We are an event company that builds its own show equipment. A campaign against autonomous weapons has asked us for a robot that meets the public: a cable-operated humanoid figure, adult in size, on a motor-driven two-wheeled base. It must look like a fighting machine in white and black armour with red details and lit red eyes. It works in halls and on dry paved squares, and an operator always stays in sight.

The operator drives it, and turns its torso and head, from our own pendant. Its cable ends in a six-pin GX16 plug and includes a stop loop. Pulling the cable, or striking a stop button on the robot, must cut all drives. Between appearances a helper poses the arms, which must then stay put. The hands carry nothing, but visitors will pull on them. Our 14.4 V, 2 A charger has a 5.5 x 2.1 mm barrel plug, and charging should need nothing opened.

We need one robot. Materials, bought parts and outside work should stay below €9,000.

| Need | Target or limit |
|---|---|
| Height | 1,700 mm, within 100 mm |
| Width, arms hanging | 900 mm at most, for doors |
| Length, arms hanging | 1,100 mm at most, for lifts |
| Mass | aim 20 kg; limit 30 kg, for two people to lift |
| Speed | 0.5 to 0.8 m/s |
| Slopes | up to 1 in 12 (5°), including an emergency stop from full speed |
| Supply | 12 V on board, 1.2 h at a mean 45 W |
| Torso turn; head turn | at least 40°; 50° each way |
| Arm poses | shoulder from hanging to 80° forward, elbow from straight to 80° |
| Pull at a wrist, any direction | 50 N |
| Palm strike on the stop button | 200 N downward |

The designer's answer:

## What can knock it over

A tall, light figure is easy to tip, and cutting the drives must not make it fall. That rules the base.

| Option | Result |
|---|---|
| Self-balancing on two wheels | Falls whenever the stop cuts the drives |
| Two driven wheels and a trailing castor | Stands without power; chosen |

The wheels stand 570 mm apart and the castor's swivel 640 mm behind the axle. I estimate 23.5 kg, with the centre of mass 199 mm behind the axle and 419 mm up. It stays upright facing down a slope of up to atan(199/419) = 25°.

Heavy parts go to the back. The 2.6 kg battery stands over the castor. Under the torso, about 500 mm further forward, it would take 2.6 x 500/23.5 = 55 mm off that 199 mm.

If the drives lock at 0.67 m/s, the pitching energy is about 2.6 J. Tipping forward on a 5° downslope takes at least 231 N x 0.464 m x (1 - cos 20.4°) = 6.7 J, or about 5.6 J with both arms forward. These figures rest on estimated masses, so they need a test.

## Wheels and their drives

I use 4.80/4.00-8 barrow wheels and 12 V wiper gearmotors, both cheap stock parts. Their worms hold the robot at rest.

| Option | Result |
|---|---|
| 45 rpm motor directly on the axle | 1.0 m/s, too fast; 2.4 kg of motors leave the tail |
| Motor 388 mm behind, 12:18 chain | 30 rpm, 0.67 m/s; chosen |

Each bridge limits its motor to 4 A, or 4.4 N m. The wheel gets 4.4 x 1.5 x 0.95 = 6.3 N m. Lifting the castor would take about 23.5 x 9.81 x (199/419) x 0.212/2 = 11.6 N m at each wheel.

Each half axle runs in two 6902 bearings, 86 mm apart between centres, so the gearbox carries no wheel load. With the whole weight on one wheel, doubled for a bump, 460 N acts 69.5 mm outside the outer bearing. That gives 32 N m and 97 MPa in the 15 mm C45 axle at that bearing. The hole for the hub's cross pin leaves a section modulus of about 100 mm³; 11.5 N m there gives about 115 MPa. A cross pin drives each hub; with both pins out, the robot can be pushed.

## A frame that keeps its weight low

The frame is welded aluminium tube. Most of the base has 2 mm walls; the 70 x 30 mm uprights that carry the wheels have 3 mm. The 40 x 40 mm tail has a section modulus of 3,670 mm³. With the castor off the floor it carries about 33 N m, or 9 MPa.

The stop button sits 307 mm behind the axle, inside the wheelbase, so a strike cannot tip the robot. At 200 N x 0.30 m, the 70 mm square post sees 5 MPa. The stop plate, pan and post head, which pass the load on to it, aren't worked out yet.

## Turning torso and head

The torso stands on a hollow spindle in two 6805 bearings. A self-locking worm motor turns it through 17 and 85 teeth. A hand pushing the torso could break the worm, so the motor pinion slips at 0.9 N m, or 4.5 N m at the waist. A screw in a slot ends the travel about 6° beyond the controlled ±45°. A 50 N pull at the wrist of a level arm, though, can leave 50 x 0.65 - 4.5 = 28 N m for this M6 screw, 34.5 mm from the axis. That bends it to about 650 MPa, the yield of class 8.8, so it must become thicker.

A push of 30 N at the shoulders, 0.70 m above the bearings, loads each with about 30 x 0.70/0.0315 = 670 N. The head has its own two 6902 bearings, so its hobby servo only supplies torque.

| Axis | Needed | Available |
|---|---|---|
| Each wheel, 5° climb | (20 + 7 N) x 0.212/2 = 2.9 N m | 6.3 N m |
| Waist, starting on a slope | about 1 N m, estimated | 2.3 N m rated |
| Neck | about 0.1 N m, estimated | 0.6 N m rated |
| Shoulder, arm level | 0.55 kg x 9.81 x 0.26 m = 1.4 N m | about 4 N m friction |

## Arms that stay where they are put

A ratchet holds only in steps, and a clamp lever can be forgotten. I choose friction pivots: two nylon washers under disc springs at about 970 N. At a friction coefficient of 0.25 they hold 2 x 0.25 x 970 x 0.0087 = 4.2 N m. A lug on each hub ends the travel and stops the thrust plate from turning, so both washers work.

A 50 N pull at the wrist makes 50 x 0.564 = 28 N m at the shoulder. The 10 mm shoulder plate is weakest across its notch and screw hole: 24 mm wide, 402 mm³, or 70 MPa for a pull across the swing. The spars stay below 60 MPa, even in a diagonal pull. Beside a weld, however, these alloys yield from only about 65 to 80 MPa, so spars and plate need more thickness there. The pivot screw, which takes the same moment, is still to be calculated.

## Armour for one figure

Moulded shells would need a tool for almost every shape. Printed shells with 2 mm walls would weigh about twice as much as 1 mm sheet. I fold the armour from laser-cut 1 mm ABS, bent hot over forms and held mostly by 4 mm blind rivets. Where skins overlap, the outer layers have 5.2 mm holes, so hand-bent pieces still line up. Four sheet formers carry the torso skins on a 30 mm square spine.

| Pieces | Material | Process and what it asks |
|---|---|---|
| Frame, spine, arm tubes | 6063-T6 | sawn, drilled, welded; straight tube |
| Frame and arm plates, formers, guards, pan | 5052-H32 | laser cut, some folded; flat blanks |
| Housings, hubs, axle blocks | 6061-T6 | turned or milled |
| Axles | C45 | turned, keyway milled |
| Pinions; clutch hub | brass; free-cutting steel | hobbed; turned |
| Waist gear; thrust plates | 6061-T6; stainless steel 304 | hobbed; laser cut |
| Armour; clear visor | ABS; PET | laser cut, bent hot; single-curved flats |
| Motor caps, grille, neck core, wrists | PA12 | powder printed; no tooling |

## Power, stop circuit and leads

The supply is a 12 V, 9 Ah sealed lead battery. At 45 W it gives 3.75 A, so 1.2 h uses 4.5 Ah. The 9 Ah hold for a 20-hour discharge; emptied this fast, it gives only about 60 to 65% of them, or at least 5.4 Ah. A 7 Ah block of the same size would give 4.2 to 4.6 Ah, so nothing would be left over. A 20 A fuse sits on the tail, close to the battery. The relay that supplies every drive has its coil fed through the stop button and the pendant's loop in series.

One board inside the platform carries the relay, bridges and controller, and comes down on its tray. The wheel motors' leads hang in corrugated conduits. The leads to the head pass through the 16 mm spindle bore with a slack loop; limited travel makes a slip ring unnecessary. The charging socket is in the box behind the post. Other bought parts include the eye matrix and a forward-facing ultrasonic ranger.

## Building and servicing

1. Weld and coat the frame; fit castor, axles, motors and chains.
2. Build the platform, waist drive and board, then the battery box and guards.
3. Fit the wheels, stand the torso frame on its spindle and build the neck.
4. Rivet on the torso skins, hang the arms and finish the head.

The platform lid slides forward from under the torso and bares the waist drive. Three screws and one plug release the torso. The battery lifts off once its strap, hood and leads are removed.

## Check against the brief

| Target | Verdict |
|---|---|
| Height | Met: about 1,673 mm |
| Width | Met: 794 mm over the axle ends, about the same over the hands |
| Length | Met: about 920 mm |
| Mass | Limit met at an estimated 23.5 kg; 20 kg aim missed by 3.5 kg |
| Speed | Met by calculation: 0.67 m/s |
| 5° slope and emergency stop | Climb met by calculation; stop to be tested |
| 12 V, 1.2 h at 45 W | To be tested; uses 50% of nominal capacity, of the 60% or so that it gives at 3.75 A |
| Torso and head turn | Met: ±45° and ±60° |
| Arm poses | Met: both joints reach 90° |
| 50 N at wrist | Missed with an arm raised: about 26 N at the wrist tips the robot; the arm's welded joints and the waist's stop screw need strengthening, then a test |
| 200 N on stop button | To be tested; 5 MPa calculated in the post, nothing yet in the parts above it |
| Pendant, charger, stop | Met: matching sockets, the charger's outside on the box, so nothing is opened; button and cable loop each cut the drives' relay |
| €9,000 | Not costed, so quotes are needed before release; barrow wheels, wiper motors and folded skins serve it |
| Look | Met: white and black armour, red visor rim, lit red LED eyes |
| Paved squares | To be tested over joints; if the 75 mm castor wheel catches, it must be larger |

The main weakness is a steady push. The nearest tipping edge, from a wheel to the castor, lies 0.18 m from the centre of mass. About 30 N at shoulder height tips the figure, or 231 x 0.18/1.58 = 26 N at the wrist of a raised forearm, so a 50 N pull on a raised arm can topple it. The operator must stay close. The controller ramps normal stops over one second, because only an emergency should lock the worms at speed.

Three points stay open. The model that follows lacks the first and third, which hold up its release.

1. Support the base near four corners: with a forearm raised the wrist is 1.58 m up, so every tipping edge must lie at least 50 x 1.58/231 + 0.419 x tan 5° = 0.38 m from the centre of mass, which a single castor cannot give within 900 x 1,100 mm. Then recheck width, mass, ramps and the waist bearings at 50 N.
2. Ask the buyer whether a mass above 20 kg, but within the 30 kg limit, will do.
3. Thicken the spars, shoulder plates and stop screw for the 50 N pull, and calculate the pivot screws and the parts under the stop button.

design.py (build123d, millimetres) builds the pieces and their assembly, and ends with product, the parts list, where each made piece names the folder of its shop programs. Its other words: bodies: what moves as one, the first standing still; joins: how the copies of a body hold; joints: a tree, each at 0 in the pose drawn; stops: copies that meet at the end of a range; couples: gears, screws, belts and cables; rolls: how it runs on the floor; cables: drawn only; order: each copy with the way it comes from, and how far; show: about six seconds of the product at work; along: threaded on before the wire is fixed; yearly: how many are made in a year; spec: the ratings, loads, sizes and flows of such a product; drives: what moves each axis; tools: tool points with their payload; tolerances: datums, sizes and fits that matter, by piece. Part 1 of 5:

FILE: design.py
"""Campaign robot: a figure of bent sheet on a chain-driven base with two barrow wheels and a castor.

x is to the robot's left, y to its back, z up. Handed pieces are drawn for the left side and mirrored.
"""
from contextlib import contextmanager
from functools import cache
from math import asin, atan2, cos, degrees, hypot, pi, radians, sin, tan

from build123d import *


# ---------------------------------------------------------------- pose and ranges
WAIST_TURN, WAIST_RANGE = 16, (-45, 45)
NECK_TURN, NECK_RANGE = 3, (-60, 60)
SHOULDER_SWING, SHOULDER_RANGE = {"left": -1, "right": -7}, (-20, 90)
ELBOW_BEND, ELBOW_RANGE = {"left": 26, "right": 54}, (0, 90)
HAND_TURN = {"left": 0, "right": 62}

# ---------------------------------------------------------------- wheels and axles
AXLE_Z, WHEEL_X = 212, 285
TYRE_R, TYRE_W, CROWN_R = 208, 102, 62  # 4.80/4.00-8, under the studs
STUD_R, STUD_H, STUDS, STUD_ROWS, STUD_STEP = 9, 3.8, 56, 7, 14.5
SIDE_RING, SHOULDER_BAR, SIDE_RELIEF = (167, 170), (182, 5.5), 1.2  # radii of the ring; outer radius and width of the bars
BEAD_R, BEAD_W, RIM_R, RIM_DISC, RIM_HOLE = 102, 62, 114, 4, 26  # 8 inch rim
RIM_BOLT_R, RIM_BOLTS = 30, 4
AXLE_D, AXLE_THREAD, AXLE_IN, AXLE_END, COLLAR_D = 15, 12, 104, 397, 19
AXLE_RELIEF_D, SLIP, END_PLAY = 14.6, 0.04, 0.3
HUB_X, HUB_D, HUB_FLANGE_D, HUB_FLANGE_T, HUB_SPIGOT = 250, 28, 74, 9, 5
HUB_FACE = WHEEL_X - RIM_DISC / 2
AXLE_WASHER_X, AXLE_WASHER_D, AXLE_WASHER_T = 333, 44, 4
KEY_W, KEY_SINK, KEYWAY_TOP = 5, 3, 9.8  # DIN 6885 on a 15 mm shaft
SPROCKET_KEY = (114, 12)  # middle and length
DRIVE_PIN_X, DRIVE_PIN_D, DRIVE_PIN_L, PIN_CLIP_D = 260, 6, 35, 1.2  # ISO 2341 B
BEARING_6902, BEARING_6805 = (15, 28, 7), (25, 37, 7)  # bore, outside, width
SEAT_PRESS, JOURNAL_BAND, BONDED_FIT = 0.012, [0, 0.015], 0.025  # about M7, k6 and f6
CLIP_15, CLIP_25 = (14.3, 1.1, 1, 20), (23.9, 1.3, 1.2, 31)  # DIN 471: groove, its width, ring's thickness and outside
HOUSING_X, HOUSING_D, HOUSING_BORE, HOUSING_FLANGE_D, HOUSING_FLANGE_T, HOUSING_BOLT_R = 126, 34, 25, 62, 5, 24
BLOCK_X, BLOCK_T, BLOCK_BOTTOM, BLOCK_W, BLOCK_WALL, BLOCK_CORNER = 178, 36, 165, 52, 4, 7
TIE_Y, TIE_Z, SPACER_D, SPIGOT_D = -20, 330, 34, 14  # the bolt at the top of each axle block
HOUSING_END = BLOCK_X + BLOCK_T + HOUSING_FLANGE_T

# ---------------------------------------------------------------- welded frame
WALL, UPRIGHT_WALL = 2, 3  # of its tubes; the uprights, which carry the wheels, are thicker
FRAME_FRONT, CROSS_T, CROSS_H, CROSS_BOTTOM = -48, 20, 120, 195
UPRIGHT_X, UPRIGHT_W, UPRIGHT_L, UPRIGHT_BOTTOM, UPRIGHT_TOP = 128, 30, 70, 188, 372
POST_W, POST_TOP, POST_HEAD_T = 70, 527, 8
POST_FRONT = FRAME_FRONT + CROSS_T
POST_BACK = POST_FRONT + POST_W
WING_X, WING_YS, PAN_BOLT = 164, (10, 24), (25, -183)  # from the waist axis
GUSSET_L, GUSSET_H, GUSSET_T = 66, 50, 4
TAIL_W, TAIL_BOTTOM, TAIL_END = 40, 208, 700
TAIL_FOOT = (66, 50, 5)
TAIL_TOP, TAIL_FRONT = TAIL_BOTTOM + TAIL_W, POST_BACK + TAIL_FOOT[2]
MOTOR_BAR_Y, MOTOR_X, MOTOR_PLATE_T, CHAIN_SLACK = 310, 99, 4, 3
CASTOR_Y, CASTOR_LEG_W, CASTOR_SEAT_T = 640, 30, 4
CASTOR_H, CASTOR_D, CASTOR_TRAIL, CASTOR_PLATE, CASTOR_HOLES = 100, 75, 30, (77, 67, 2.5), (61.5, 51.5)  # plate castor 75 mm
STAY_D, STAY_Y, STAY_TOP, STAY_LOW, STAY_END, STAY_FLAT, STAY_R = 6, 0, 425, 318, 34, 18, 14
STAY_RIVET = 8  # from each end

# ---------------------------------------------------------------- wheel drives
CHAIN_X, CHAIN_PITCH, CHAIN_LINKS, CHAIN_ROLLER = 119.6, 8, 112, 5  # ISO 606 05B-1
AXLE_TEETH, MOTOR_TEETH, TOOTH_W, SPROCKET_L = 18, 12, 2.8, 14
MOTOR_Y, MOTOR_SHAFT_D, MOTOR_BOLT_R = 388, 12, 30
MOTOR_KEY_W, MOTOR_KEY_TOP, MOTOR_KEYWAY_TOP, MOTOR_HUB_D = 4, 7.5, 7.8, 22  # DIN 6885 on a 12 mm shaft
CAN_X, CAN_Y, CAN_D, CAN_BOTTOM, CAN_TOP = 84, 420, 62, 262, 372
CAP_D, CAP_BOTTOM, CAP_TOP, CAP_WALL, CAP_SCREW_Z = 100, 272, 423, 1.6, 300
CAP_VENT, CAP_VENTS, CAP_VENT_STEP = (6, 24), 7, 18
GUARD_X, GUARD_IN, GUARD_T, GUARD_NOSE, GUARD_FRONT, GUARD_BACK = 128, 104, 1, -26, 26, 434
GUARD_SCREW, GUARD_POST_Y, GUARD_PLATE_POST_YS = (111, 62), 338, (70, 240)

# ---------------------------------------------------------------- battery box and grille
BOX_HALF, BOX_BACK, BOX_TOP, BOX_T = 120, 178, 399, 1.5
BOX_RIVET_X, BOX_RIVET_Z, BOX_RIVET_YS = 20, 380, (65, 155)  # into the post, and into the tail
BOX_WINDOW, BOX_WINDOW_X = (78, 112), 63  # in its floor
BOX_VENT, BOX_VENT_Y, BOX_VENT_ZS = (60, 4), 134, (338, 350, 362)
CHARGE_AT, CHARGE_D = (-70, 280), 12  # the charger's socket, in the back wall
ROD_Y, ROD_SLEEVE_D, ROD_SLEEVE_WALL, ROD_L, EAR_W = 120, 16, 1.5, 274, 26
ROD_Z = BOX_TOP + BOX_T + ROD_SLEEVE_D / 2
BATTERY, STRAP_W, STRAP_T, STRAP_BOLT_Y, STRAP_ROD_L = (151, 65, 94), 20, 3, 45, 160  # 12 V 9 Ah block
BATTERY_Y = CASTOR_Y  # it stands over the castor, where its weight keeps the figure from pitching forward
GUIDE_T, GUIDE_W, GUIDE_H, GUIDE_SLOPE, GUIDE_PLAY = 1.5, 20, 17, 30, 0.5  # the lips of the battery's tray
HOOD_X, HOOD_H, HOOD_SKIRT, HOOD_WALL, HOOD_PLAY, HOOD_NOTCH = 42, 14, 8, 1.2, 1, (18, 11)  # over the battery's tabs
HOLDER, HOLDER_FOOT, HOLDER_AT, HOLDER_RIVET_Y = (14, 30, 24), (66, 3), (8, 510), 27  # of the battery's own fuse, on the tail
LEAD_CLIP_D, LEAD_CLIP_T, LEAD_CLIP_W, LEAD_CLIP_LEG = 8, 1.2, 10, 12  # P-clip: bore, band, width, from the bore to the rivet
TAIL_LEAD_X, LEAD_CLIP_YS, BOX_GROMMET_Z = -6, (250, 420), 268  # the battery's leads run along the tail into the box
FUSE_BOX, FUSE_BOX_AT, FUSE_BOX_SCREW_X = (70, 42, 60), (-38, 155), 25
LEAD_AT = (98, 150)  # the battery's lead leaves the box here
GRILLE = [(48, 215, 25), (74, 285, 120), (53, 420, 200), (40, 476, 38)]  # half width, height, corner radius
GRILLE_DEPTH, GRILLE_FACE_R, GRILLE_WALL, SLOT_PITCH, SLOT_H, SLOT_LOW, SLOTS = 44, 130, 2, 16, 7, 246, 12
GRILLE_SCREWS = [(46, 232), (58, 302)]

# ---------------------------------------------------------------- platform and waist
WAIST_Y = 145
PAN_Z, PAN_TOP, PAN_T, LID_T, LIP_W = POST_TOP + POST_HEAD_T, 610, 1.5, 2, 16
PAN_CORNERS = [(52, -195), (170, -77), (170, 77), (52, 195)]
LID_SCREW_STEP, LID_SCREW_IN = 60, 10
NOSE_PLATE, NOSE_RIVETS = (98, 68), (78, 48)
WALL_PLATE, WALL_RIVETS = (152, 68), (130, 48)
LAMP_Y, LAMP_W, LAMP_L, LAMP_H, LAMP_SCREW_X, LED_HOLE = -180, 70, 26, 15, 20, 5.2
STOP_Y, SWITCH_CUTOUT, GROMMET_D = 162, (30.2, 22.2), 16
LID_SEAM, LID_SLOT, LID_TONGUE, LID_GAP = 112, 48, 92, 0.4
BODY_SOCKET_Y, BODY_SOCKET_L, BODY_PLUG, BOOT = 52, 11, (14.5, 12), (12.5, 7.5, 28)  # M12 connector, IEC 61076-2-101; its boot's outside, bore and length
GROMMETS = {"left motor": (68, 50), "right motor": (-128, -55), "minus": (52, -72), "plus": (-52, -72)}
CONDUIT_D, CONDUIT_ROOT, CONDUIT_BORE, CONDUIT_PITCH, CONDUIT_CUFF = 12.4, 10, 9, 7, 14
CONDUIT_WAYS = {"left": [(62, 202, 440), (56, 225, 350), (70, 305, 318)], "right": [(-150, 82, 440), (-178, 100, 345), (-172, 175, 302), (-96, 305, 322)]}
PLUGS = {"supply": (-15, -26), "left motor": (71.5, -4), "right motor": (-71.5, -4), "waist motor": (62, 27), "head": (38, 27), "servo": (16, 27), "lamp": (-11, 27), "stop": (-22, 27), "operator": (-39, 27), "potentiometer": (-58, 27)}  # on the board
BOARD, BOARD_Y, STANDOFF_H = (160, 66, 1.6), 106, 10
HATCH, TRAY, TRAY_SCREWS = (166, 72), (196, 84), (182, 40)
BOARD_HOLES = [(x, y) for x in (-75.5, 0, 75.5) for y in (-28.5, 28.5)]
WAIST_HOUSING_D, WAIST_HOUSING_TOP, WAIST_BOLT_R, WAIST_BORE = 58, 580, 24, 33.5
SPINDLE_BORE, SPINDLE_FLANGE_D, SPINDLE_NECK_D, SPINDLE_PLUG_D, SPINDLE_TOP = 16, 48, 30, 28, 665
DRIVE_PLATE_T, GEAR_Z, GEAR_T, GEAR_TEETH, PINION_TEETH, MODULE, GEAR_BOLT_R = 3, 590, 8, 85, 17, 1, 19.5
PINION_HUB_D, PINION_HUB_L, PINION_BORE, BACKLASH = 14, 6, 6, 0.18
CLUTCH_D, CLUTCH_PINION_T, CLUTCH_L = 10, 9, 18
CLUTCH_SPRING = (10.2, 20, 0.8, 1.15)  # DIN 2093 B20: bore, outside, thickness, height as set
WAIST_STOP_R, WAIST_STOP_D, WAIST_STOP_ANGLE, WORM_BOLTS, POT_BUSH = 34.5, 6, 50, [(-8, 9), (25, 9)], 9
GEAR_CENTRES = MODULE * (GEAR_TEETH + PINION_TEETH) / 2

# ---------------------------------------------------------------- torso frame and neck
SPINE_W, SPINE_BOTTOM, SPINE_TOP, LIGHT_WALL, SPINE_SCREW_ZS = 30, 603, 1296, 1.5, (626, 641, 656)
FORMER_T, TAB_W, JIG_PIN_D = 1.5, 18, 3
DRUM_FORMER_Z, HIP_FORMER_Z, RIB_FORMER_Z, CHEST_FORMER_Z = 695, 920, 1120, 1238
SHOULDER_Y, SHOULDER_Z, SHOULDER_SWEEP, SHOULDER_L, SHOULDER_TUBE_W = -3, 1276, 8, 277, 20
YOKE_X, YOKE_T, YOKE_RIM = 80, 2, 8
NECK_Y, NECK_R, NECK_TOP, NECK_SKIN_TOP = -15, 40, 1404, 1409
NECK_HOUSING_L, NECK_FLANGE_T, NECK_SCREW_X, NECK_CABLE_Y, NECK_CABLE_D = 17, 3, 31, 28, 16
NECK_SHAFT_END, HEAD_SEAT_Z, HEAD_SEAT_D, HEAD_BOLT_R, HORN_W = 1378, 1411, 40, 14, 6
SERVO_Z, SERVO_BODY, SERVO_OFFSET, SERVO_HOLES = 1361, (20, 40.4), 10.1, (10, 49.5)  # standard 40 x 20 servo
CORE_PLUG_L, CORE_SCREW_X, NECK_SKIN_SCREW_Z, NECK_SKIN_SCREW_ANGLE = 30, 9, 1350, 25
SCARF = [(0, 34, 1378, 9.5), (38, 18, 1377, 10.5), (52, -15, 1364, 13), (48, -49, 1338, 18), (26, -69, 1312, 15), (4, -73, 1296, 10)]  # middle and radius of the roll
KNOT, KNOT_R, SCARF_TIP = (0, -75, 1296), 21, (24, -96, 1222)

# ---------------------------------------------------------------- arms
PIVOT_D, PIVOT_HUB_T, PIVOT_PLATE_T, PIVOT_TAIL = 40, 10, 10, 50
LUG_IN, LUG_ANGLE, EAR_ANGLE = 12.6, 25, 50  # the stop on each hub, and the thrust plate's ears beside it
PIVOT_SCREW = (8, 20, 6, 11)  # ISO 7379 shoulder screw: shoulder, its length, thread, its length
FRICTION_D, FRICTION_T, THRUST_T, SPRINGS_H, SHIM_T = 24, 2, 2, 3, 1
SPAR_OUT, UPPER_SPAR_W, SPAR_W, SPAR_GAP, UPPER_ARM, FOREARM = 20.5, 20, 15, 18, 274, 302
UPPER_SPAR_X, SPAR_X, LINK_X = SPAR_OUT - UPPER_SPAR_W, SPAR_OUT - SPAR_W, FRICTION_T + PIVOT_PLATE_T
UPPER_RIVET_ZS, FORE_RIVET_ZS, FLAP_RIVET_XS = (-75, -215), (-75, -245), (-35, -125)
FLAP_STAY_W, FLAP_STAY_T, FLAP_STAY_L = 20, 3, 137
WRIST_X, WRIST_T, KNUCKLE_X, KNUCKLE_W, KNUCKLE_L, WRIST_PLUG_L = 22.5, 4, 24, 18, 16, 24
HAND_T = 3

# ---------------------------------------------------------------- skins: corners are (x, y, z) or (x, y, z, radius)
SKIN_T, RIVET_HOLE = 1, 4.1
SKIN_HOLE = 5.2  # in all layers but the one that a rivet sets on, so that skins formed one by one line up
SKIRT_FRONT = [(50, -121, 684, 500), (142, 30, 672, 25), (114, 20, 838, 2), (114, -14, 838, 2), (89, -6, 996, 2), (30, -68, 1000, 60)]
SKIRT_BACK = [(40, 115, 704, 300), (138, -28, 680, 4), (88, -7, 996, 2), (30, 64, 1000, 60)]
HIP_RIVET, SKIRT_RIVETS, SEAT_RIVET = (103, 4, 905), [(116, 6, 822), (130, 12, 732)], (0, 81, 905)
DRUM_FRONT = [(22, -103, 616, 80), (62, -85, 618, 80), (95, -50, 619, 80), (106, 10, 616, 2), (129, 10, 712, 2), (30, -116, 712, 150)]
DRUM_BACK = [(22, 93, 616, 80), (62, 75, 618, 80), (95, 42, 619, 80), (105, -10, 616, 2), (128, -10, 712, 2), (30, 106, 712, 150)]
DRUM_RIVETS, DRUM_SIDE_RIVETS, DRUM_BACK_RIVET = [(0, -112, 676), (0, -110, 664)], [(121, 0, 681), (110, 0, 632)], (0, 102, 681)
BODICE = [(30, -73, 1004, 30), (102, -10, 958, 20), (100, 13, 956, 2), (136, 12, 1152, 2), (134, -22, 1156, 20), (110, -48, 1170, 20), (60, -73, 1182, 20)]
BREASTPLATE = [(24, -73, 988, 6), (99, -12, 948, 60), (98, 14, 944, 2), (104, 14, 979, 2), (104, -12, 983, 60), (41, -73, 1025), (121, -12, 1070, 60), (122, 13, 1075, 2), (129, 13, 1110, 2), (126, -22, 1106, 60),
               (17, -73, 1058), (72, -66, 1112, 200), (116, -43, 1164, 3), (92, -59, 1186, 25), (92, -63, 1250, 3)]
BACK_COVER = [(55, 64, 975, 80), (98, -9, 944, 2), (137, -9, 1156, 4), (132, 32, 1158, 20), (92, 62, 1182, 25), (90, 67, 1250, 3)]
COLLAR = [(0, -75, 1203, 3), (92, -75, 1258, 30), (95, -2, 1320), (90, 73, 1246, 15), (30, 73, 1212, 30)]
COLLAR_BAND = [(0, -76, 1203, 3), (60, -76, 1256, 60), (82, -2, 1320), (62, 74, 1256, 60), (20, 74, 1212, 20)]
NECKLINE = [(0, -65, 1266, 6), (45, -38, 1292, 100), (61, -5, 1320, 30), (46, 28, 1300, 40), (0, 40, 1288, 40)]
CHEST_RIVET_ZS, SIDE_RIVETS = (1224, 1167, 1106, 1075, 1026), [(101, 5, 960), (126, 5, 1098)]
STRAP_RIVET, FLANK_RIVET = (100, -24, 973), (112, 3, 1022)
NECK_SKIN = [(22, -48, 1248, 8), (38, -27, 1290, 8), (30, 11, 1290), (0.3, 25, 1290), (0.3, 25, NECK_SKIN_TOP)]
FLAP = [(16, 0, 44), (12, -20, 24, 60), (0, -34, -12, 60), (-24, -52, -42, 25), (-156, -93, -90, 45), (-196, -85, -25, 60), (-188, -5, 53), (-176, 50, -40, 15), (-140, 66, -76, 15), (-6, 44, -34, 20)]
UPPER_FRONT = [(21, 9, 30, 2), (21, -8, 36, 6), (20, -22, 16, 30), (13, -31, -10, 30), (2, -35, -24, 10), (-35, -20, -28), (-35, 8, -28, 2), (-22, 8, -296, 2), (-21, -18, -300, 8), (3, -28, -257, 20), (21, -12, -242, 10), (21, 9, -242, 2)]
UPPER_BACK = [(20, -7, 34, 2), (20, 9, 34, 6), (19, 22, 4, 30), (6, 34, -30, 20), (-35, 20, -32), (-35, -6, -32, 2), (-22, -6, -292, 2), (-21, 18, -296, 8), (6, 28, -258, 30), (20, 12, -242, 10), (20, -7, -242, 2)]
FORE_FRONT = [(46, 7, 12, 2), (46, -14, 12, 8), (28, -23, 8, 10), (8, -20, -34, 20), (4, -13, -54), (4, 7, -54, 2), (4, 7, -FOREARM), (41, 7, -FOREARM)]
FORE_BACK = [(45, -5, 14, 2), (45, 14, 14, 8), (30, 22, 2, 10), (8, 19, -42, 20), (5, 12, -54), (5, -7, -54, 2), (5, -7, -FOREARM), (40, -5, -FOREARM)]
HAND_BLADE = [(9, 8, 0, 4), (9, -13, -10), (13, -15, -22, 30), (13, -25, -122, 12)]
LEAF = [(-11, -11, -5, 3), (14, -11, -5, 10), (55, -10, -82, 110), (40, -22, -148, 70), (-6, -30, -184, 16), (-44, -16, -96, 150), (-28, -12, -26, 20), (-18, -12, -14), (5, -20, -92), (9, -17, -70)]
HAND_RIVET, HAND_TIP = (0, -12, -14), (-5, -28, -165)

# ---------------------------------------------------------------- head
FACE_Y, CHEEK_X, TEMPLE_X, FACE_R = -143, 124, 29, 55
FACE_PLATE_Y, HEAD_FRAME_T = -36, 2
MASK = [(0, -144, 1528, 7), (12, -144, 1542), (12, -142, 1546), (44, -116, 1558, 60), (64, -102, 1566, 30), (90, -82, 1559, 35), (106, -66, 1534, 50), (110, -62, 1500, 60), (101, -71, 1464, 80), (81, -91, 1434, 80), (68, -104, 1420),
        (120, -52, 1426, 20), (124, 14, 1432, 3), (124, 10, 1550, 2), (116, -56, 1550), (116, -56, 1552), (149, -23, 1555, 1), (126, -45, 1589), (98, -16, 1624, 6), (0, -24, 1660)]
BROW_SLIT = [(0, -135, 1553), (2, -133, 1555), (0, -96, 1590)]
VISOR = [(22, -143, 1409, 90), (72, -100, 1422, 40), (118, -54, 1430, 20), (123, 13, 1435, 3), (123, 13, 1549, 2), (116, -56, 1549), (104, -68, 1562, 4), (62, -110, 1549, 60), (16, -143, 1543, 10)]
VISOR_RIM = [(22, -143, 1409, 90), (72, -100, 1422, 40), (118, -54, 1430, 20), (122, 13, 1435, 3), (122, 13, 1549, 2), (116, -56, 1549), (104, -68, 1560, 4), (80, -92, 1553), (95, -77, 1535, 40), (96, -76, 1495, 50), (72, -100, 1455, 120), (32, -138, 1425, 70)]
CHIN = [(25, -141, 1400, 110), (70, -102, 1415, 2), (70, -102, 1436, 2), (30, -139, 1421, 60)]
CROWN = [(0, -9, 1670), (96, -8, 1627), (127, -38, 1597, 6), (153, -20, 1557, 2), (136, 54, 1558, 12), (66, 108, 1564, 20), (0, 112, 1590, 10)]
NAPE = [(60, 128, 1452, 120), (125, -8, 1434, 3), (125, -8, 1560, 3), (90, 70, 1566, 40), (30, 102, 1578, 40)]
NOSE_RIVET, BROW_RIVET, TEMPLE_RIVET, NAPE_RIVETS = (0, -144, 1535), (63, -55, 1606), (124, -24, 1541), [(124, 4, 1524), (124, 4, 1448)]
EYES_Z, MATRIX, PILOT_Z = 1538, (128, 32, 8), 1499
MATRIX_POSTS = (112, 22)
EYE_DOTS = [(22, 10), (26, 10), (30, 10), (26, 6), (30, 6), (34, 6)]  # the lit dots of each eye
EAR_Z, EAR_Y, EAR_T, EAR_RIVET_STEP = 1483, -36, 2, 6.5
EAR = [(140, 13, 6), (158, 29, 3), (180, 29, 3), (188, 20, 3)]  # out from the middle, half height, corner radius
RANGER_X, RANGER_HOLES, RANGER_CAN_STEP = 168, (16.5, 41), 26  # HC-SR04
RANGER_LEAD, RANGER_LEAD_D = (-CHEEK_X, -19, 1506), 8

FAR = 900
UP, DOWN = (Align.CENTER, Align.CENTER, Align.MIN), (Align.CENTER, Align.CENTER, Align.MAX)
SIDES = ("left", "right")


# ---------------------------------------------------------------- outlines and holes
def outline(*corners):
    """A face through corners (x, y) or (x, y, radius). A radius is cut back to what its two sides leave room for."""
    points = [Vector(c[0], c[1]) for c in corners]
    sides = [b - a for a, b in zip(points, points[1:] + points[:1])]
    halves = [radians(a.get_angle(b)) / 2 for a, b in zip(sides[-1:] + sides, sides)]
    wanted = [c[2] * tan(h) if len(c) > 2 and h > 0.005 else 0 for c, h in zip(corners, halves)]
    room = [min(1, (s.length - 0.4) / (a + b)) if a + b else 1 for s, a, b in zip(sides, wanted, wanted[1:] + wanted[:1])]
    ends, edges = [], []
    for i, p in enumerate(points):
        back, before, after = wanted[i] * min(room[i - 1], room[i]), sides[i - 1].normalized(), sides[i].normalized()
        ends.append((p - before * back, p + after * back))
        edges.append([Edge.make_tangent_arc(ends[i][0], before, ends[i][1])] if back else [])
    face = Face(Wire([e for i, arc in enumerate(edges) for e in (*arc, Edge.make_line(ends[i][1], ends[(i + 1) % len(ends)][0]))]))
    return face if face.normal_at().Z > 0 else -face


def doubled(corners):
    """Half an outline and its mirror image."""
    return [*corners, *[(-c[0], *c[1:]) for c in reversed(corners) if c[0]]]


def both(*points):
    return [(side * p[0], *p[1:]) for p in points for side in (1, -1)]


def ring(radius, count, start=0):
    return [(radius * cos(radians(start + 360 * i / count)), radius * sin(radians(start + 360 * i / count))) for i in range(count)]


def grid(across, along):
    return both((across / 2, along / 2), (across / 2, -along / 2))


def section(*profile):
    """Half the section of a turned piece, from (diameter, z) or (diameter, z, chamfer)."""
    return Plane.XZ * outline(*[(d / 2, z) for d, z in chamfered(profile)])


def chamfered(profile):
    corners = []
    for i, (d, z, *size) in enumerate(profile):
        for other in (profile[i - 1], profile[(i + 1) % len(profile)]) if size else ():
            share = size[0] / hypot((other[0] - d) / 2, other[1] - z)
            corners.append((d + (other[0] - d) * share, z + (other[1] - z) * share))
        corners += [] if size else [(d, z)]
    return corners


def hole(at, along, d, depth, **more):
    """A drilled hole. With tap it is drawn at the thread's size, to tap_depth if it is blind; with ream at the reamer's."""
    return {"at": tuple(at), "along": tuple(along), "d": d, "depth": depth, **more}


def drill(holes):
    for h in holes:
        d, depth, wide = h["d"], h["depth"], h.get("tap") or h.get("ream") or h["d"]
        full = h.get("tap_depth", depth - 0.01)
        profile = [(0, -0.5), (wide, -0.5), *([(wide, full), (d, full)] if wide != d else []), (d, depth), (0, depth + 0.3 * d)]
        add(Plane(h["at"], z_dir=h["along"]) * Solid.revolve(section(*profile), 360, Axis.Z), mode=Mode.SUBTRACT)


def box_tube(w, h, wall, plane=Plane.XY):
    with BuildSketch(plane) as tube:
        Rectangle(w, h)
        Rectangle(w - 2 * wall, h - 2 * wall, mode=Mode.SUBTRACT)
    return tube.sketch


def gear_outline(teeth):
    """Involute teeth of 20 degrees, one of them on +x."""
    pitch = MODULE * teeth / 2
    base, root, tip = pitch * cos(radians(20)), pitch - 1.25 * MODULE, pitch + MODULE
    involute = lambda r: (roll := max(r * r / base / base - 1, 0) ** 0.5) - atan2(roll, 1)
    half = lambda r: (pi * MODULE / 2 - BACKLASH) / 2 / pitch + involute(pitch) - involute(r)
    edges, low = [], max(base, root)
    for middle in (2 * pi * i / teeth for i in range(teeth)):
        at = lambda r, side, turn=0: Vector(r * cos(middle + turn + side * half(r)), r * sin(middle + turn + side * half(r)))
        edges += [Edge.make_three_point_arc(*[at(r, side) for r in (low, (low + tip) / 2, tip)]) for side in (-1, 1)]
        edges += [Edge.make_line(at(root, side), at(low, side)) for side in (-1, 1) if low > root]
        edges += [Edge.make_line(at(tip, -1), at(tip, 1)), Edge.make_line(at(root, 1), at(root, -1, 2 * pi / teeth))]
    face = Face(Wire(edges))
    return face if face.normal_at().Z > 0 else -face


# ---------------------------------------------------------------- bent sheet
def facet(point, bearing=0.0, lean=0.0):
    """A flat of a bent sheet through a point. It faces the front (-y), turned by bearing toward +x, and tipped up by lean."""
    b, e = radians(bearing), radians(lean)
    return Plane(point, x_dir=(cos(b), sin(b), 0), z_dir=(sin(b) * cos(e), -cos(b) * cos(e), sin(e)))


def bend(flat, radius, *further, span=None):
    """A bend to the next flat, and the bends that follow it. A negative radius goes toward the sheet's outer side; span is two points between which the bend runs."""
    return flat, radius, further, span


def flipped(step):
    """The same bends on the other side of the middle plane."""
    (flat, radius, further, span), over = step, lambda v: Vector(-Vector(v).X, Vector(v).Y, Vector(v).Z)
    return Plane(over(flat.origin), z_dir=over(flat.z_dir)), radius, [flipped(f) for f in further], span and [over(p) for p in span]


def both_ways(step):
    return step, flipped(step)


class Bend:
    """One bend of a blank, from the flat that lies at place to the flat goal."""

    def __init__(self, place, t, lift, goal, radius, further, span):
        local = Plane(place).to_local_coords
        point = local(goal.origin + goal.z_dir * lift)
        normal = local(goal.origin + goal.z_dir * (lift + 1)) - point
        self.up, slant = radius < 0, hypot(normal.X, normal.Y)
        across, turn = Vector(normal.X, normal.Y) / slant, atan2(slant, normal.Z)
        self.radius = abs(radius + lift)
        self.k = 0.38 if self.radius <= t else 0.43 if self.radius <= 3 * t else 0.5
        self.angle, self.width = degrees(turn), turn * (self.radius + self.k * t)
        self.way = -across if self.up else across
        self.along = Vector(-self.way.Y, self.way.X)
        depth = self.radius + t if self.up else -self.radius
        self.start = across * (normal.dot(point) / slant) - self.way * (abs(depth) * tan(turn / 2))
        self.axis = Axis(self.start + Vector(0, 0, depth), -self.along if self.up else self.along)
        self.span = sorted(local(Vector(p)).dot(self.along) for p in span) if span else (-FAR, FAR)
        self.before, self.after = place, place * self.turned(1) * Pos(-self.way * self.width)
        self.further = [Bend(self.after, t, lift, *step) for step in further]

    def turned(self, share):
        return Pos(self.axis.position) * Location((0, 0, 0), self.axis.direction, self.angle * share) * Pos(-self.axis.position)

    def past(self, p):
        return (p - self.start).dot(self.way)

    def takes(self, p):
        return self.past(p) > 0 and self.span[0] <= p.dot(self.along) <= self.span[1]

    def band(self, near, far, inset=0.0):
        """What lies between two distances from the start of the bend, in the blank."""
        low, high = self.span[0] + inset, self.span[1] - inset
        return Face(Wire.make_polygon([self.start + self.way * s + self.along * a for s, a in ((near, low), (far, low), (far, high), (near, high))]))

    def frame(self, p):
        return self.before * self.turned(self.past(p) / self.width) * Pos(p - self.way * self.past(p))

    def wrapped(self, face, t):
        """The part of the blank that lies in the bend: a piece of a tube, cut out square to its wall."""
        strip = lambda low, high: Face(Wire.make_polygon([self.start + self.along * a + Vector(0, 0, h) for a, h in ((low, 0), (high, 0), (high, t), (low, t))]))
        reach = [(edge @ (i / 8)).dot(self.along) for edge in face.edges() for i in range(9)]
        if abs(face.area - (max(reach) - min(reach)) * self.width) < 1e-5:
            return self.before * Solid.revolve(strip(min(reach), max(reach)), self.angle, self.axis)
        walls = []
        for edge in face.edges():
            straight = edge.geom_type == GeomType.LINE and abs((edge @ 1 - edge @ 0).dot(self.way)) < 1e-6
            steps = list(range(2 if straight else 4 + int(min(self.angle / 12, edge.length / self.radius * 6) + edge.length / 40 + 2 * (edge.geom_type != GeomType.LINE))))
            frames = [Plane(self.frame(edge @ (i / steps[-1]))) for i in steps]
            low, high = ([f.origin + f.z_dir * h for f in frames] for h in (-0.3, t + 0.3))
            walls.append(Face(Wire.make_polygon(low + high[::-1])) if straight else Face.make_surface_from_curves(Edge.make_spline(low, parameters=steps), Edge.make_spline(high, parameters=steps)))
        tube = self.before * Solid.revolve(strip(min(reach) - 5, max(reach) + 5).rotate(self.axis, -3), self.angle + 6, self.axis)
        scrap = Vector(tube.vertices()[0])
        return next(solid for solid in tube.split(Shell(walls), keep=Keep.ALL) if all(Vector(v) != scrap for v in solid.vertices()))


class Sheet:
    """A sheet t thick that lies lift above a set of flats: it gives the blank for corners in space, and folds it."""

    def __init__(self, base, t, *steps, lift=0.0):
        self.t, self.place = t, base.offset(lift).location
        self.bends = [Bend(self.place, t, lift, *step) for step in steps]
        self.all = list(self.bends)
        for one in self.all:
            self.all += one.further

    def frame(self, p):
        """Where a point of the blank comes to lie; z points out of the sheet."""
        place, bends = self.place, self.bends
        while one := next((b for b in bends if b.takes(p)), None):
            if one.past(p) < one.width:
                return one.frame(p)
            place, bends = one.after, one.further
        return place * Pos(p)

    def flat(self, point):
        """The point of the blank that comes to lie nearest to a point in space."""
        point = Vector(*tuple(point)[:3])
        under = lambda place: Vector(*tuple(Plane(place).to_local_coords(point))[:2])
        p = min((under(place) for place in (self.place, *(b.after for b in self.all))), key=lambda p: (self.frame(p).position - point).length + p.length / 1000)
        for _ in range(12):
            p += (step := under(self.frame(p)))
            if step.length < 1e-6:
                break
        return p

    def outline(self, corners):
        return outline(*[(*tuple(self.flat(c))[:2], *c[3:]) for c in corners])

    def spots(self, *points):
        return Locations(*[self.flat(p) for p in points])

    def seat(self, point):
        """The place of a fastener's head on the outer face."""
        return self.frame(self.flat(point)) * Pos(0, 0, self.t)

    def flange(self, one, point, inset=0.3):
        """The flange of a bend, over its span and as far as a point."""
        return one.band(-1, one.past(self.flat(point)), inset)

    def fold(self, blank):
        def folded(faces, place, bends):
            solids = []
            for one in bends:
                within, past = ([g for f in faces for g in (f & one.band(near, far) or Sketch()).faces()] for near, far in ((0, one.width), (one.width, FAR)))
                faces = [g for f in faces for g in (f - one.band(0, FAR)).faces()]
                solids += [one.wrapped(f, self.t) for f in within] + folded(past, one.after, one.further)
            return [place * Solid.extrude(f, (0, 0, self.t)) for f in faces] + solids

        face = blank.face()
        in_bend = lambda e: any(b.takes(e.arc_center + b.way * e.radius) and b.past(e.arc_center) - e.radius < b.width for b in self.all)
        rounds = [w for w in face.inner_wires() if len(w.edges()) == 1 and in_bend(w.edge())]
        first, *others = folded([Face(face.outer_wire(), [w for w in face.inner_wires() if w not in rounds])], self.place, self.bends)
        with BuildPart() as piece:
            add(first.fuse(*others, glue=True, tol=1e-4) if others else first, clean=False)
            if rounds:
                add([self.frame(w.edge().arc_center) * Pos(0, 0, -1) * Solid.make_cylinder(w.edge().radius, self.t + 2) for w in rounds], mode=Mode.SUBTRACT)
        piece.part.sheet, piece.part.blank = self, face
        return piece.part


def plate(t):
    return Sheet(Plane.XY, t)


def skin(sheet, corners, rivets=(), windows=(), rivet_hole=SKIN_HOLE, under=(), lead=False):
    """A piece of sheet from its corners, windows and rivets. under lists the rivets that set on it; lead is the hole for the ranger's lead."""
    with BuildSketch() as blank:
        add(sheet.outline(corners))
        for window in windows:
            add(sheet.outline(window), mode=Mode.SUBTRACT)
        for points, d in ((rivets, rivet_hole), (under, RIVET_HOLE), ([RANGER_LEAD] * lead, RANGER_LEAD_D)):
            if points:
                with sheet.spots(*points):
                    Circle(d / 2, mode=Mode.SUBTRACT)
    return sheet.fold(blank.sketch)


def handed(piece):
    """The right-hand piece to a left-hand one."""
    with BuildPart() as other:
        add(mirror(piece, Plane.YZ, mode=Mode.PRIVATE), clean=False)
    other.part.mirror_of = piece
    return other.part


# ---------------------------------------------------------------- standard parts
HEADS = {"ISO4762": {2: (3.8, 2), 3: (5.5, 3), 4: (7, 4), 5: (8.5, 5), 6: (10, 6), 8: (13, 8)}, "ISO7380": {3: (5.7, 1.65), 4: (7.6, 2.2), 6: (10.5, 3.3), 8: (14, 4.4)}, "TAPPING": {2.9: (5.5, 2.4), 3.5: (6.6, 2.9), 4.2: (8, 3.5)}}
NUTS = {"ISO10511": {4: (7, 3.2, 5), 5: (8, 4.7, 6.2), 6: (10, 5.2, 7), 8: (13, 6.8, 9.2), 12: (18, 10.8, 14.4)}, "ISO4035": {10: (16, 5, 5), 12: (18, 6, 6)}, "ISO4032": {2: (4, 1.6, 1.6)}}
WASHERS = {4: (4.3, 9, 0.8), 6: (6.4, 12, 1.6), 8: (8.4, 16, 1.6), 10: (10.5, 20, 2), 12: (13, 24, 2.5)}  # ISO 7089


def make_screw(standard, d, length):
    head_d, head_h = HEADS[standard][d]
    with BuildPart() as screw:
        Cylinder(head_d / 2, head_h, align=UP)
        fillet(screw.edges().sort_by(Axis.Z)[-1], 0.1 * d if standard == "ISO4762" else 0.75 * head_h)
        with BuildSketch(Plane.XY.offset(head_h)):
            RegularPolygon(0.4 * d if standard == "ISO4762" else 0.3 * d, 6, major_radius=False)
        extrude(amount=-0.55 * head_h, mode=Mode.SUBTRACT)
        tip = 0.8 * d if standard == "TAPPING" else 0.1 * d
        revolve(section((0, 0), (d, 0), (d, tip - length), (0.2 * d if standard == "TAPPING" else 0.8 * d, -length), (0, -length)), Axis.Z)
    return screw.part


def make_set_screw(d, length):
    with BuildPart() as screw:
        revolve(section((0, 0), (d, 0), (d, -length, 0.15 * d), (0, -length)), Axis.Z)
        with BuildSketch():
            RegularPolygon(d / 4, 6, major_radius=False)
        extrude(amount=-0.5 * d, mode=Mode.SUBTRACT)
    return screw.part


def make_nut(standard, d):
    flats, hex_h, height = NUTS[standard][d]
    with BuildPart() as nut:
        with BuildSketch():
            RegularPolygon(flats / 2, 6, major_radius=False)
        extrude(amount=hex_h)
        Cylinder(0.47 * flats, height, align=UP)
        Hole(d / 2)
    return nut.part


def make_ring(bore, outside, height):
    """A washer, sleeve or standoff, standing on z = 0."""
    with BuildPart() as piece:
        Cylinder(outside / 2, height, align=UP)
        Hole(bore / 2)
    return piece.part


def make_insert():
    """Heat-set, M4 x 6."""
    with BuildPart() as insert:
        Cylinder(2.5, 6, align=DOWN)
        Hole(2)
    return insert.part


def make_rod(d, start, end):
    with BuildPart() as rod:
        revolve(section((0, start), (d, start, 0.1 * d), (d, end, 0.1 * d), (0, end)), Axis.Z)
    return rod.part


def make_rivet(grip):
    """A 4 mm dome blind rivet as set, with the end of its mandrel."""
    with BuildPart() as rivet:
        revolve(section((0, 0.5), (2.5, 0.5), (2.5, 1.7), (5.6, 1.35), (8.4, 0.6), (8.4, 0), (4, 0), (4, -grip), (5.8, -grip), (5.8, -grip - 2), (3.7, -grip - 5), (0, -grip - 5)), Axis.Z)
    return rivet.part


def make_bearing_inner(bore, outside, width):
    race = bore + 0.32 * (outside - bore)
    with BuildPart() as piece:
        revolve(section((bore, 0, 0.3), (race, 0), (race, width), (bore, width, 0.3)), Axis.Z)
    return piece.part


def make_bearing_outer(bore, outside, width):
    """With the balls and seals, which lie back from its faces."""
    inner, race = bore + 0.32 * (outside - bore) + 0.1, outside - 0.3 * (outside - bore)
    with BuildPart() as piece:
        revolve(section((inner, 0.4), (race, 0.4), (race, 0), (outside, 0, 0.3), (outside, width, 0.3), (race, width), (race, width - 0.4), (inner, width - 0.4)), Axis.Z)
    return piece.part


def make_circlip(groove, width, thickness, outside):
    with BuildPart() as clip:
        with BuildSketch():
            Circle(outside / 2 - 0.8)
            Circle(groove / 2, mode=Mode.SUBTRACT)
            Rectangle(outside, 2, align=(Align.MIN, Align.CENTER), mode=Mode.SUBTRACT)
        extrude(amount=thickness)
    return clip.part


def make_key(length):
    with BuildPart() as key:
        with BuildSketch(Plane.ZY.offset(KEY_SINK - AXLE_D / 2)):
            SlotOverall(length, KEY_W)
        extrude(amount=-KEY_W)
    return key.part


def make_grommet(d, panel):
    """Its cone snaps through a hole of d."""
    with BuildPart() as grommet:
        revolve(section((0.75 * d, -3), (0.95 * d, -3), (1.1 * d, 0), (d, 0), (d, panel), (1.3 * d, panel), (1.3 * d, panel + 1.5, 0.05 * d), (0.75 * d, panel + 1.5)), Axis.Z)
    return grommet.part


def make_clinch_nut():
    with BuildPart() as piece:
        Cylinder(3.15, 1.5, align=UP)
        Cylinder(2.1, 0.9, align=DOWN)
        Hole(1.5)
    return piece.part


def make_tube_plug(w, h, wall):
    with BuildPart() as plug:
        Box(w, h, 4, align=UP)
        chamfer(plug.edges().group_by(Axis.Z)[-1], 2)
        extrude(box_tube(w - 2 * wall + 0.08, h - 2 * wall + 0.08, 2), amount=-12)  # its lamellas, as pressed in
    return plug.part


def make_led():
    with BuildPart() as led:
        Cylinder(2.5, 8.6, align=UP)
        fillet(led.edges().sort_by(Axis.Z)[-1], 2.45)
        Cylinder(2.9, 1, align=UP)
        with Locations(*both((1.27, 0))):
            Box(0.5, 0.5, 4, align=DOWN)
    return led.part


# ---------------------------------------------------------------- frame, TIG welded from aluminium tube
UPRIGHT_Y, UPRIGHT_OUT = FRAME_FRONT + UPRIGHT_L / 2, UPRIGHT_X + UPRIGHT_W
POST_Y, WAIST_BOLTS = POST_FRONT + POST_W / 2, ring(WAIST_BOLT_R, 4, 45)
CROSS_HOLES = [hole((x, side * CROSS_T / 2, z - CROSS_BOTTOM - CROSS_H / 2), (0, -side, 0), d, WALL + 1) for side, d in ((-1, 4.5), (1, 10)) for x, z in both(*GRILLE_SCREWS)]  # the heads pass the back wall
UPRIGHT_HOLES = [hole((UPRIGHT_W / 2, TIE_Y - UPRIGHT_Y, TIE_Z - UPRIGHT_BOTTOM), (-1, 0, 0), SPIGOT_D, UPRIGHT_WALL + 1),
                 hole((-UPRIGHT_W / 2, TIE_Y - UPRIGHT_Y, TIE_Z - UPRIGHT_BOTTOM), (1, 0, 0), 9, UPRIGHT_WALL + 1),
                 hole((-UPRIGHT_W / 2, STAY_Y - UPRIGHT_Y, STAY_LOW - STAY_END + STAY_RIVET - UPRIGHT_BOTTOM), (1, 0, 0), RIVET_HOLE, UPRIGHT_WALL + 1)]
UPRIGHT_BORE = (-UPRIGHT_Y, AXLE_Z - UPRIGHT_BOTTOM)
POST_HOLES = [*[hole((side * POST_W / 2, STAY_Y - POST_Y, STAY_TOP + STAY_END - STAY_RIVET - CROSS_BOTTOM), (-side, 0, 0), RIVET_HOLE, WALL + 1) for side in (1, -1)],
              *[hole((x, POST_W / 2, z - CROSS_BOTTOM), (0, -1, 0), RIVET_HOLE, WALL + 1) for x, z in both((BOX_RIVET_X, BOX_RIVET_Z))]]
STRAP_BOLT_YS = (BATTERY_Y - STRAP_BOLT_Y, BATTERY_Y + STRAP_BOLT_Y)
BOX_RIVETS, LEAD_CLIP_RIVETS = [(0, y) for y in BOX_RIVET_YS], [(TAIL_LEAD_X + LEAD_CLIP_LEG, y) for y in LEAD_CLIP_YS]
HOLDER_RIVETS = [(HOLDER_AT[0], HOLDER_AT[1] + side * HOLDER_RIVET_Y) for side in (1, -1)]
TAIL_HOLES = [*[hole((0, y - TAIL_FRONT, TAIL_W / 2), (0, 0, -1), 4.5, TAIL_W + 1) for y in STRAP_BOLT_YS],
              *[hole((x, y - TAIL_FRONT, TAIL_W / 2), (0, 0, -1), RIVET_HOLE, WALL + 1) for x, y in BOX_RIVETS + LEAD_CLIP_RIVETS + HOLDER_RIVETS]]
CASTOR_LEG_L = TAIL_BOTTOM - CASTOR_H - CASTOR_SEAT_T
MOTOR_BAR_HOLES = [hole((0, 0, -TAIL_W / 2), (0, 0, 1), 5, WALL + 1)]  # vent
CASTOR_LEG_HOLES = [hole((0, CASTOR_LEG_W / 2, 14), (0, -1, 0), 5, WALL + 1)]  # vent


def make_cross_member():
    with BuildPart() as tube:
        extrude(box_tube(CROSS_T, CROSS_H, WALL, Plane.YZ), amount=UPRIGHT_X, both=True)
        drill(CROSS_HOLES)
    return tube.part


@cache
def make_left_upright():
    with BuildPart() as tube:
        extrude(box_tube(UPRIGHT_W, UPRIGHT_L, UPRIGHT_WALL), amount=UPRIGHT_TOP - UPRIGHT_BOTTOM)
        with Locations(Plane.YZ), Locations(UPRIGHT_BORE):
            Hole(HOUSING_D / 2)
        drill(UPRIGHT_HOLES)
    return tube.part


def make_right_upright():
    return handed(make_left_upright())


def make_post():
    with BuildPart() as tube:
        extrude(box_tube(POST_W, POST_W, WALL), amount=POST_TOP - CROSS_BOTTOM)
        drill(POST_HOLES)
    return tube.part


def make_post_head():
    """Its nose and two wings carry the walls of the pan, so that a hand may lean on the platform or strike the stop button."""
    front, back, half = PAN_BOLT[1] - 11, WAIST_HOUSING_D / 2 + 6, POST_W / 2 + 5
    with BuildSketch() as blank:
        add(outline(*doubled([(half, front, 4), (half, POST_BACK - WAIST_Y + 5, 40), (back, 0, 10), *[(WING_X, y, 5) for y in WING_YS], (back, back, 40)])))
        Circle(SPINDLE_BORE / 2 + 6, mode=Mode.SUBTRACT)
        with Locations((0, POST_Y - WAIST_Y)):
            RectangleRounded(POST_W - 16, POST_W - 16, 8, mode=Mode.SUBTRACT)
        with Locations(*WAIST_BOLTS):
            Circle(2.9, mode=Mode.SUBTRACT)
        with Locations(*both(PAN_BOLT)):
            Circle(2.9, mode=Mode.SUBTRACT)
    return plate(POST_HEAD_T).fold(blank.sketch)


def make_gusset():
    with BuildSketch() as blank:
        add(outline((6, 0), (GUSSET_L, 0), (GUSSET_L, -6), (6, -GUSSET_H), (0, -GUSSET_H), (0, -6)))
    return plate(GUSSET_T).fold(blank.sketch)


def make_tail_foot():
    """Leads the pull of the chains and the castor's load into the corners of the post."""
    with BuildSketch() as blank:
        RectangleRounded(*TAIL_FOOT[:2], 3)
    return plate(TAIL_FOOT[2]).fold(blank.sketch)


def make_tail():
    with BuildPart() as tube:
        extrude(box_tube(TAIL_W, TAIL_W, WALL, Plane.ZX), amount=TAIL_END - TAIL_FRONT)
        drill(TAIL_HOLES)
    return tube.part


def make_motor_bar():
    with BuildPart() as tube:
        extrude(box_tube(TAIL_W, TAIL_W, WALL, Plane.YZ), amount=MOTOR_X, both=True)
        drill(MOTOR_BAR_HOLES)
    return tube.part

def make_motor_plate():
    """Its slots let the motor slide back to tension the chain. It shuts the back of the chain guard."""
    front, low = MOTOR_BAR_Y - TAIL_W / 2 - 5 - MOTOR_Y, TAIL_BOTTOM - TAIL_W - 5 - AXLE_Z
    with BuildSketch() as blank:
        add(outline((front, low, 4), (front + 50, low, 20), (-28, -38, 20), (-4, -38, 15), (15, -32, 15), (44, -32, 4), (44, 32, 4), (15, 32, 15), (-4, 38, 15), (-28, 38, 12), (-45, 34, 12), (front, 34, 3)))
        SlotCenterToCenter(2 * CHAIN_SLACK, 24, mode=Mode.SUBTRACT)
        with Locations(*ring(MOTOR_BOLT_R, 3)):
            SlotCenterToCenter(2 * CHAIN_SLACK, 6.6, mode=Mode.SUBTRACT)
        with Locations((GUARD_POST_Y - MOTOR_Y, 0)):
            Circle(2.25, mode=Mode.SUBTRACT)
    return plate(MOTOR_PLATE_T).fold(blank.sketch)


def make_castor_leg():
    with BuildPart() as tube:
        extrude(box_tube(CASTOR_LEG_W, CASTOR_LEG_W, WALL), amount=CASTOR_LEG_L)
        drill(CASTOR_LEG_HOLES)
    return tube.part


def make_castor_seat():
    with BuildSketch() as blank:
        RectangleRounded(CASTOR_HOLES[0] + 25, CASTOR_HOLES[1] + 25, 10)
        with Locations(*grid(*CASTOR_HOLES)):
            Circle(4.5, mode=Mode.SUBTRACT)
    return plate(CASTOR_SEAT_T).fold(blank.sketch)


STAY_RUN, STAY_FLAT_T = UPRIGHT_X - POST_W / 2 - STAY_D, 0.4 * STAY_D
STAY_PATH = [(0, 0, STAY_END), (0, 0, 0), (STAY_RUN, 0, STAY_LOW - STAY_TOP), (STAY_RUN, 0, STAY_LOW - STAY_TOP - STAY_END)]


def make_stay():
    """A bright rod with both ends hammered flat, flush with the side that lies on the frame."""
    blend = 1.2 * STAY_D
    ends = [Plane(STAY_PATH[0], x_dir=(-1, 0, 0), z_dir=(0, 0, -1)), Plane(STAY_PATH[-1], x_dir=(1, 0, 0), z_dir=(0, 0, 1))]
    with BuildPart() as stay:
        with BuildLine() as path:
            FilletPolyline(ends[0].offset(STAY_FLAT + blend).origin, *STAY_PATH[1:3], ends[1].offset(STAY_FLAT + blend).origin, radius=STAY_R)
        sweep(ends[0].offset(STAY_FLAT + blend) * Face(Wire.make_circle(STAY_D / 2)), path.line)
        for end in ends:
            flat = outline(*[(STAY_D / 2 - x, y) for x in (0, STAY_FLAT_T) for y in (0.98 * STAY_D, -0.98 * STAY_D)[:: 1 if x else -1]])
            extrude(end * flat, amount=STAY_FLAT, dir=end.z_dir)
            add(Solid.make_loft([end.offset(STAY_FLAT) * flat.outer_wire(), end.offset(STAY_FLAT + blend) * Wire.make_circle(STAY_D / 2)], ruled=True))
            with Locations(Plane(end.offset(STAY_RIVET).origin, z_dir=end.x_dir)):
                Hole(RIVET_HOLE / 2, STAY_D)
    return stay.part


# ---------------------------------------------------------------- axles and wheels; z runs outward along the axle
SLIDING_SEAT_D, SEAT_D, SEAT_L = BEARING_6902[1], BEARING_6902[1] - SEAT_PRESS, BEARING_6902[2]
HOUSING_L, HUB_L = HOUSING_END - HOUSING_X, HUB_FACE + HUB_SPIGOT - HUB_X
SPROCKET_X = CHAIN_X + TOOTH_W / 2
CLIP_X = SPROCKET_X - SPROCKET_L - END_PLAY - CLIP_15[1]
THREAD_X, SLIP_D = HUB_X + HUB_L + END_PLAY, AXLE_D - SLIP
AXLE = [(0, AXLE_IN), (SLIP_D, AXLE_IN, 0.5), (SLIP_D, CLIP_X), (CLIP_15[0], CLIP_X), (CLIP_15[0], CLIP_X + CLIP_15[1]), (SLIP_D, CLIP_X + CLIP_15[1]), (SLIP_D, HOUSING_X - 2), (AXLE_D, HOUSING_X - 1),
        (AXLE_D, HOUSING_X + SEAT_L + 1), (AXLE_RELIEF_D, HOUSING_X + SEAT_L + 4), (AXLE_RELIEF_D, HOUSING_END - SEAT_L - 4), (AXLE_D, HOUSING_END - SEAT_L - 1), (AXLE_D, HOUSING_END), (COLLAR_D, HOUSING_END), (COLLAR_D, HUB_X),
        (SLIP_D, HUB_X), (SLIP_D, THREAD_X, 0.3), (AXLE_THREAD, THREAD_X), (AXLE_THREAD, AXLE_END, 1), (0, AXLE_END)]
AXLE_HOLES = [hole((0, SLIP_D / 2, DRIVE_PIN_X), (0, -1, 0), DRIVE_PIN_D + 0.1, AXLE_D + 1)]
HOUSING = [(SLIDING_SEAT_D, 0, 0.4), (HOUSING_D - 0.05, 0, 0.5), (HOUSING_D - 0.05, HOUSING_L - HOUSING_FLANGE_T), (HOUSING_FLANGE_D, HOUSING_L - HOUSING_FLANGE_T), (HOUSING_FLANGE_D, HOUSING_L, 0.5), (SLIDING_SEAT_D, HOUSING_L, 0.4),
           (SLIDING_SEAT_D, HOUSING_L - SEAT_L), (HOUSING_BORE, HOUSING_L - SEAT_L), (HOUSING_BORE, SEAT_L), (SLIDING_SEAT_D, SEAT_L)]
HOUSING_BOLTS = ring(HOUSING_BOLT_R, 2, 90)
HOUSING_HOLES = [hole((x, y, HOUSING_L), (0, 0, -1), 5.5, HOUSING_FLANGE_T + 1) for x, y in HOUSING_BOLTS]
HUB = [(AXLE_D, 0, 0.5), (HUB_D, 0, 0.5), (HUB_D, HUB_L - HUB_SPIGOT - HUB_FLANGE_T), (HUB_FLANGE_D, HUB_L - HUB_SPIGOT - HUB_FLANGE_T), (HUB_FLANGE_D, HUB_L - HUB_SPIGOT, 0.5), (RIM_HOLE - 0.2, HUB_L - HUB_SPIGOT), (RIM_HOLE - 0.2, HUB_L, 0.5), (AXLE_D, HUB_L, 0.5)]
HUB_HOLES = [*[hole((x, y, HUB_L - HUB_SPIGOT), (0, 0, -1), 5, HUB_FLANGE_T + 4, tap=6) for x, y in ring(RIM_BOLT_R, RIM_BOLTS, 45)],
             hole((0, HUB_D / 2, DRIVE_PIN_X - HUB_X), (0, -1, 0), DRIVE_PIN_D + 0.1, HUB_D + 1)]
SPACER_L, SPIGOT_L = BLOCK_X - UPRIGHT_OUT, UPRIGHT_W - UPRIGHT_WALL - 0.2
SPACER = [(8.5, -SPIGOT_L), (SPIGOT_D - 0.1, -SPIGOT_L, 0.5), (SPIGOT_D - 0.1, 0), (SPACER_D, 0), (SPACER_D, SPACER_L, 0.5), (8.5, SPACER_L)]
TIE = (TIE_Y, TIE_Z - AXLE_Z)
BLOCK = [(-BLOCK_W / 2, BLOCK_BOTTOM - AXLE_Z, 8), (BLOCK_W / 2, BLOCK_BOTTOM - AXLE_Z, 8), (BLOCK_W / 2, 35, 60), (TIE_Y + SPACER_D / 2, TIE[1] - 8, 20), (TIE_Y + SPACER_D / 2, TIE[1] + SPACER_D / 2, SPACER_D / 2 - 0.5), (TIE_Y - SPACER_D / 2, TIE[1] + SPACER_D / 2, SPACER_D / 2 - 0.5), (TIE_Y - SPACER_D / 2, 60, 100)]
BLOCK_POCKET = [(-28, 33, BLOCK_CORNER), (BLOCK_W / 2 - BLOCK_WALL, 33, BLOCK_CORNER), (TIE_Y + SPACER_D / 2 - BLOCK_WALL, TIE[1] - 9, 20), (TIE_Y + SPACER_D / 2 - BLOCK_WALL, TIE[1] + SPACER_D / 2 - BLOCK_WALL, 12), (TIE_Y - SPACER_D / 2 + BLOCK_WALL, TIE[1] + SPACER_D / 2 - BLOCK_WALL, 12), (TIE_Y - SPACER_D / 2 + BLOCK_WALL, 60, 100)]
BLOCK_FLOOR = 4
BLOCK_HOLES = [hole((*TIE, BLOCK_FLOOR), (0, 0, -1), 9, BLOCK_FLOOR + 1), *[hole((x, y, BLOCK_T), (0, 0, -1), 4.2, 16, tap=5, tap_depth=12) for x, y in HOUSING_BOLTS]]


def make_axle():
    """Only its two journals are tight; the bearings' outer rings slide into their housing."""
    with BuildPart() as axle:
        revolve(section(*AXLE), Axis.Z)
        with BuildSketch(Plane.ZY.offset(KEY_SINK - AXLE_D / 2)), Locations((SPROCKET_KEY[0], 0)):
            SlotOverall(SPROCKET_KEY[1], KEY_W)
        extrude(amount=-KEY_W, mode=Mode.SUBTRACT)
        drill(AXLE_HOLES)
    return axle.part


def make_bearing_housing():
    with BuildPart() as housing:
        revolve(section(*HOUSING), Axis.Z)
        drill(HOUSING_HOLES)
    return housing.part


def make_wheel_hub():
    """A cross pin drives it. With the pin pulled it turns on the greased axle, and the robot can be pushed."""
    with BuildPart() as hub:
        revolve(section(*HUB), Axis.Z)
        drill(HUB_HOLES)
    return hub.part


PIN_CLIP_Z = -HUB_D - PIN_CLIP_D / 2 - 0.2


def make_drive_pin():
    """Its head stands on z = 0."""
    d = DRIVE_PIN_D - SLIP
    with BuildPart() as pin:
        revolve(section((0, 2), (10, 2, 0.5), (10, 0), (d, 0), (d, -DRIVE_PIN_L, 1), (0, -DRIVE_PIN_L)), Axis.Z)
        with Locations(Plane.YZ), Locations((0, PIN_CLIP_Z)):
            Hole(0.8)
    return pin.part


def make_pin_clip():
    """An R-clip: its straight leg lies along x, through the pin."""
    with BuildPart() as clip:
        with BuildLine() as wire:
            FilletPolyline((8, 0), (-18, 0), (-18, 7), (-10, 7), (-4, 1.7), (0, 4.25), (4, 1.7), (8, 4.3), radius=2)
        sweep(Plane.YZ.offset(8) * Face(Wire.make_circle(PIN_CLIP_D / 2)), wire.line)
    return clip.part


def make_block_spacer():
    """Its spigot reaches through the upright, so that the bolt can't crush the tube."""
    with BuildPart() as spacer:
        revolve(section(*SPACER), Axis.Z)
    return spacer.part


@cache
def make_left_axle_block():
    with BuildPart() as block:
        extrude(outline(*BLOCK), amount=BLOCK_T)
        extrude(Pos(0, 0, BLOCK_FLOOR) * outline(*BLOCK_POCKET), amount=BLOCK_T, mode=Mode.SUBTRACT)
        with Locations((0, 0, BLOCK_T)):
            CounterSinkHole(HOUSING_D / 2, HOUSING_D / 2 + 0.5, counter_sink_angle=90)
        drill(BLOCK_HOLES)
    return block.part


def make_right_axle_block():
    return handed(make_left_axle_block())
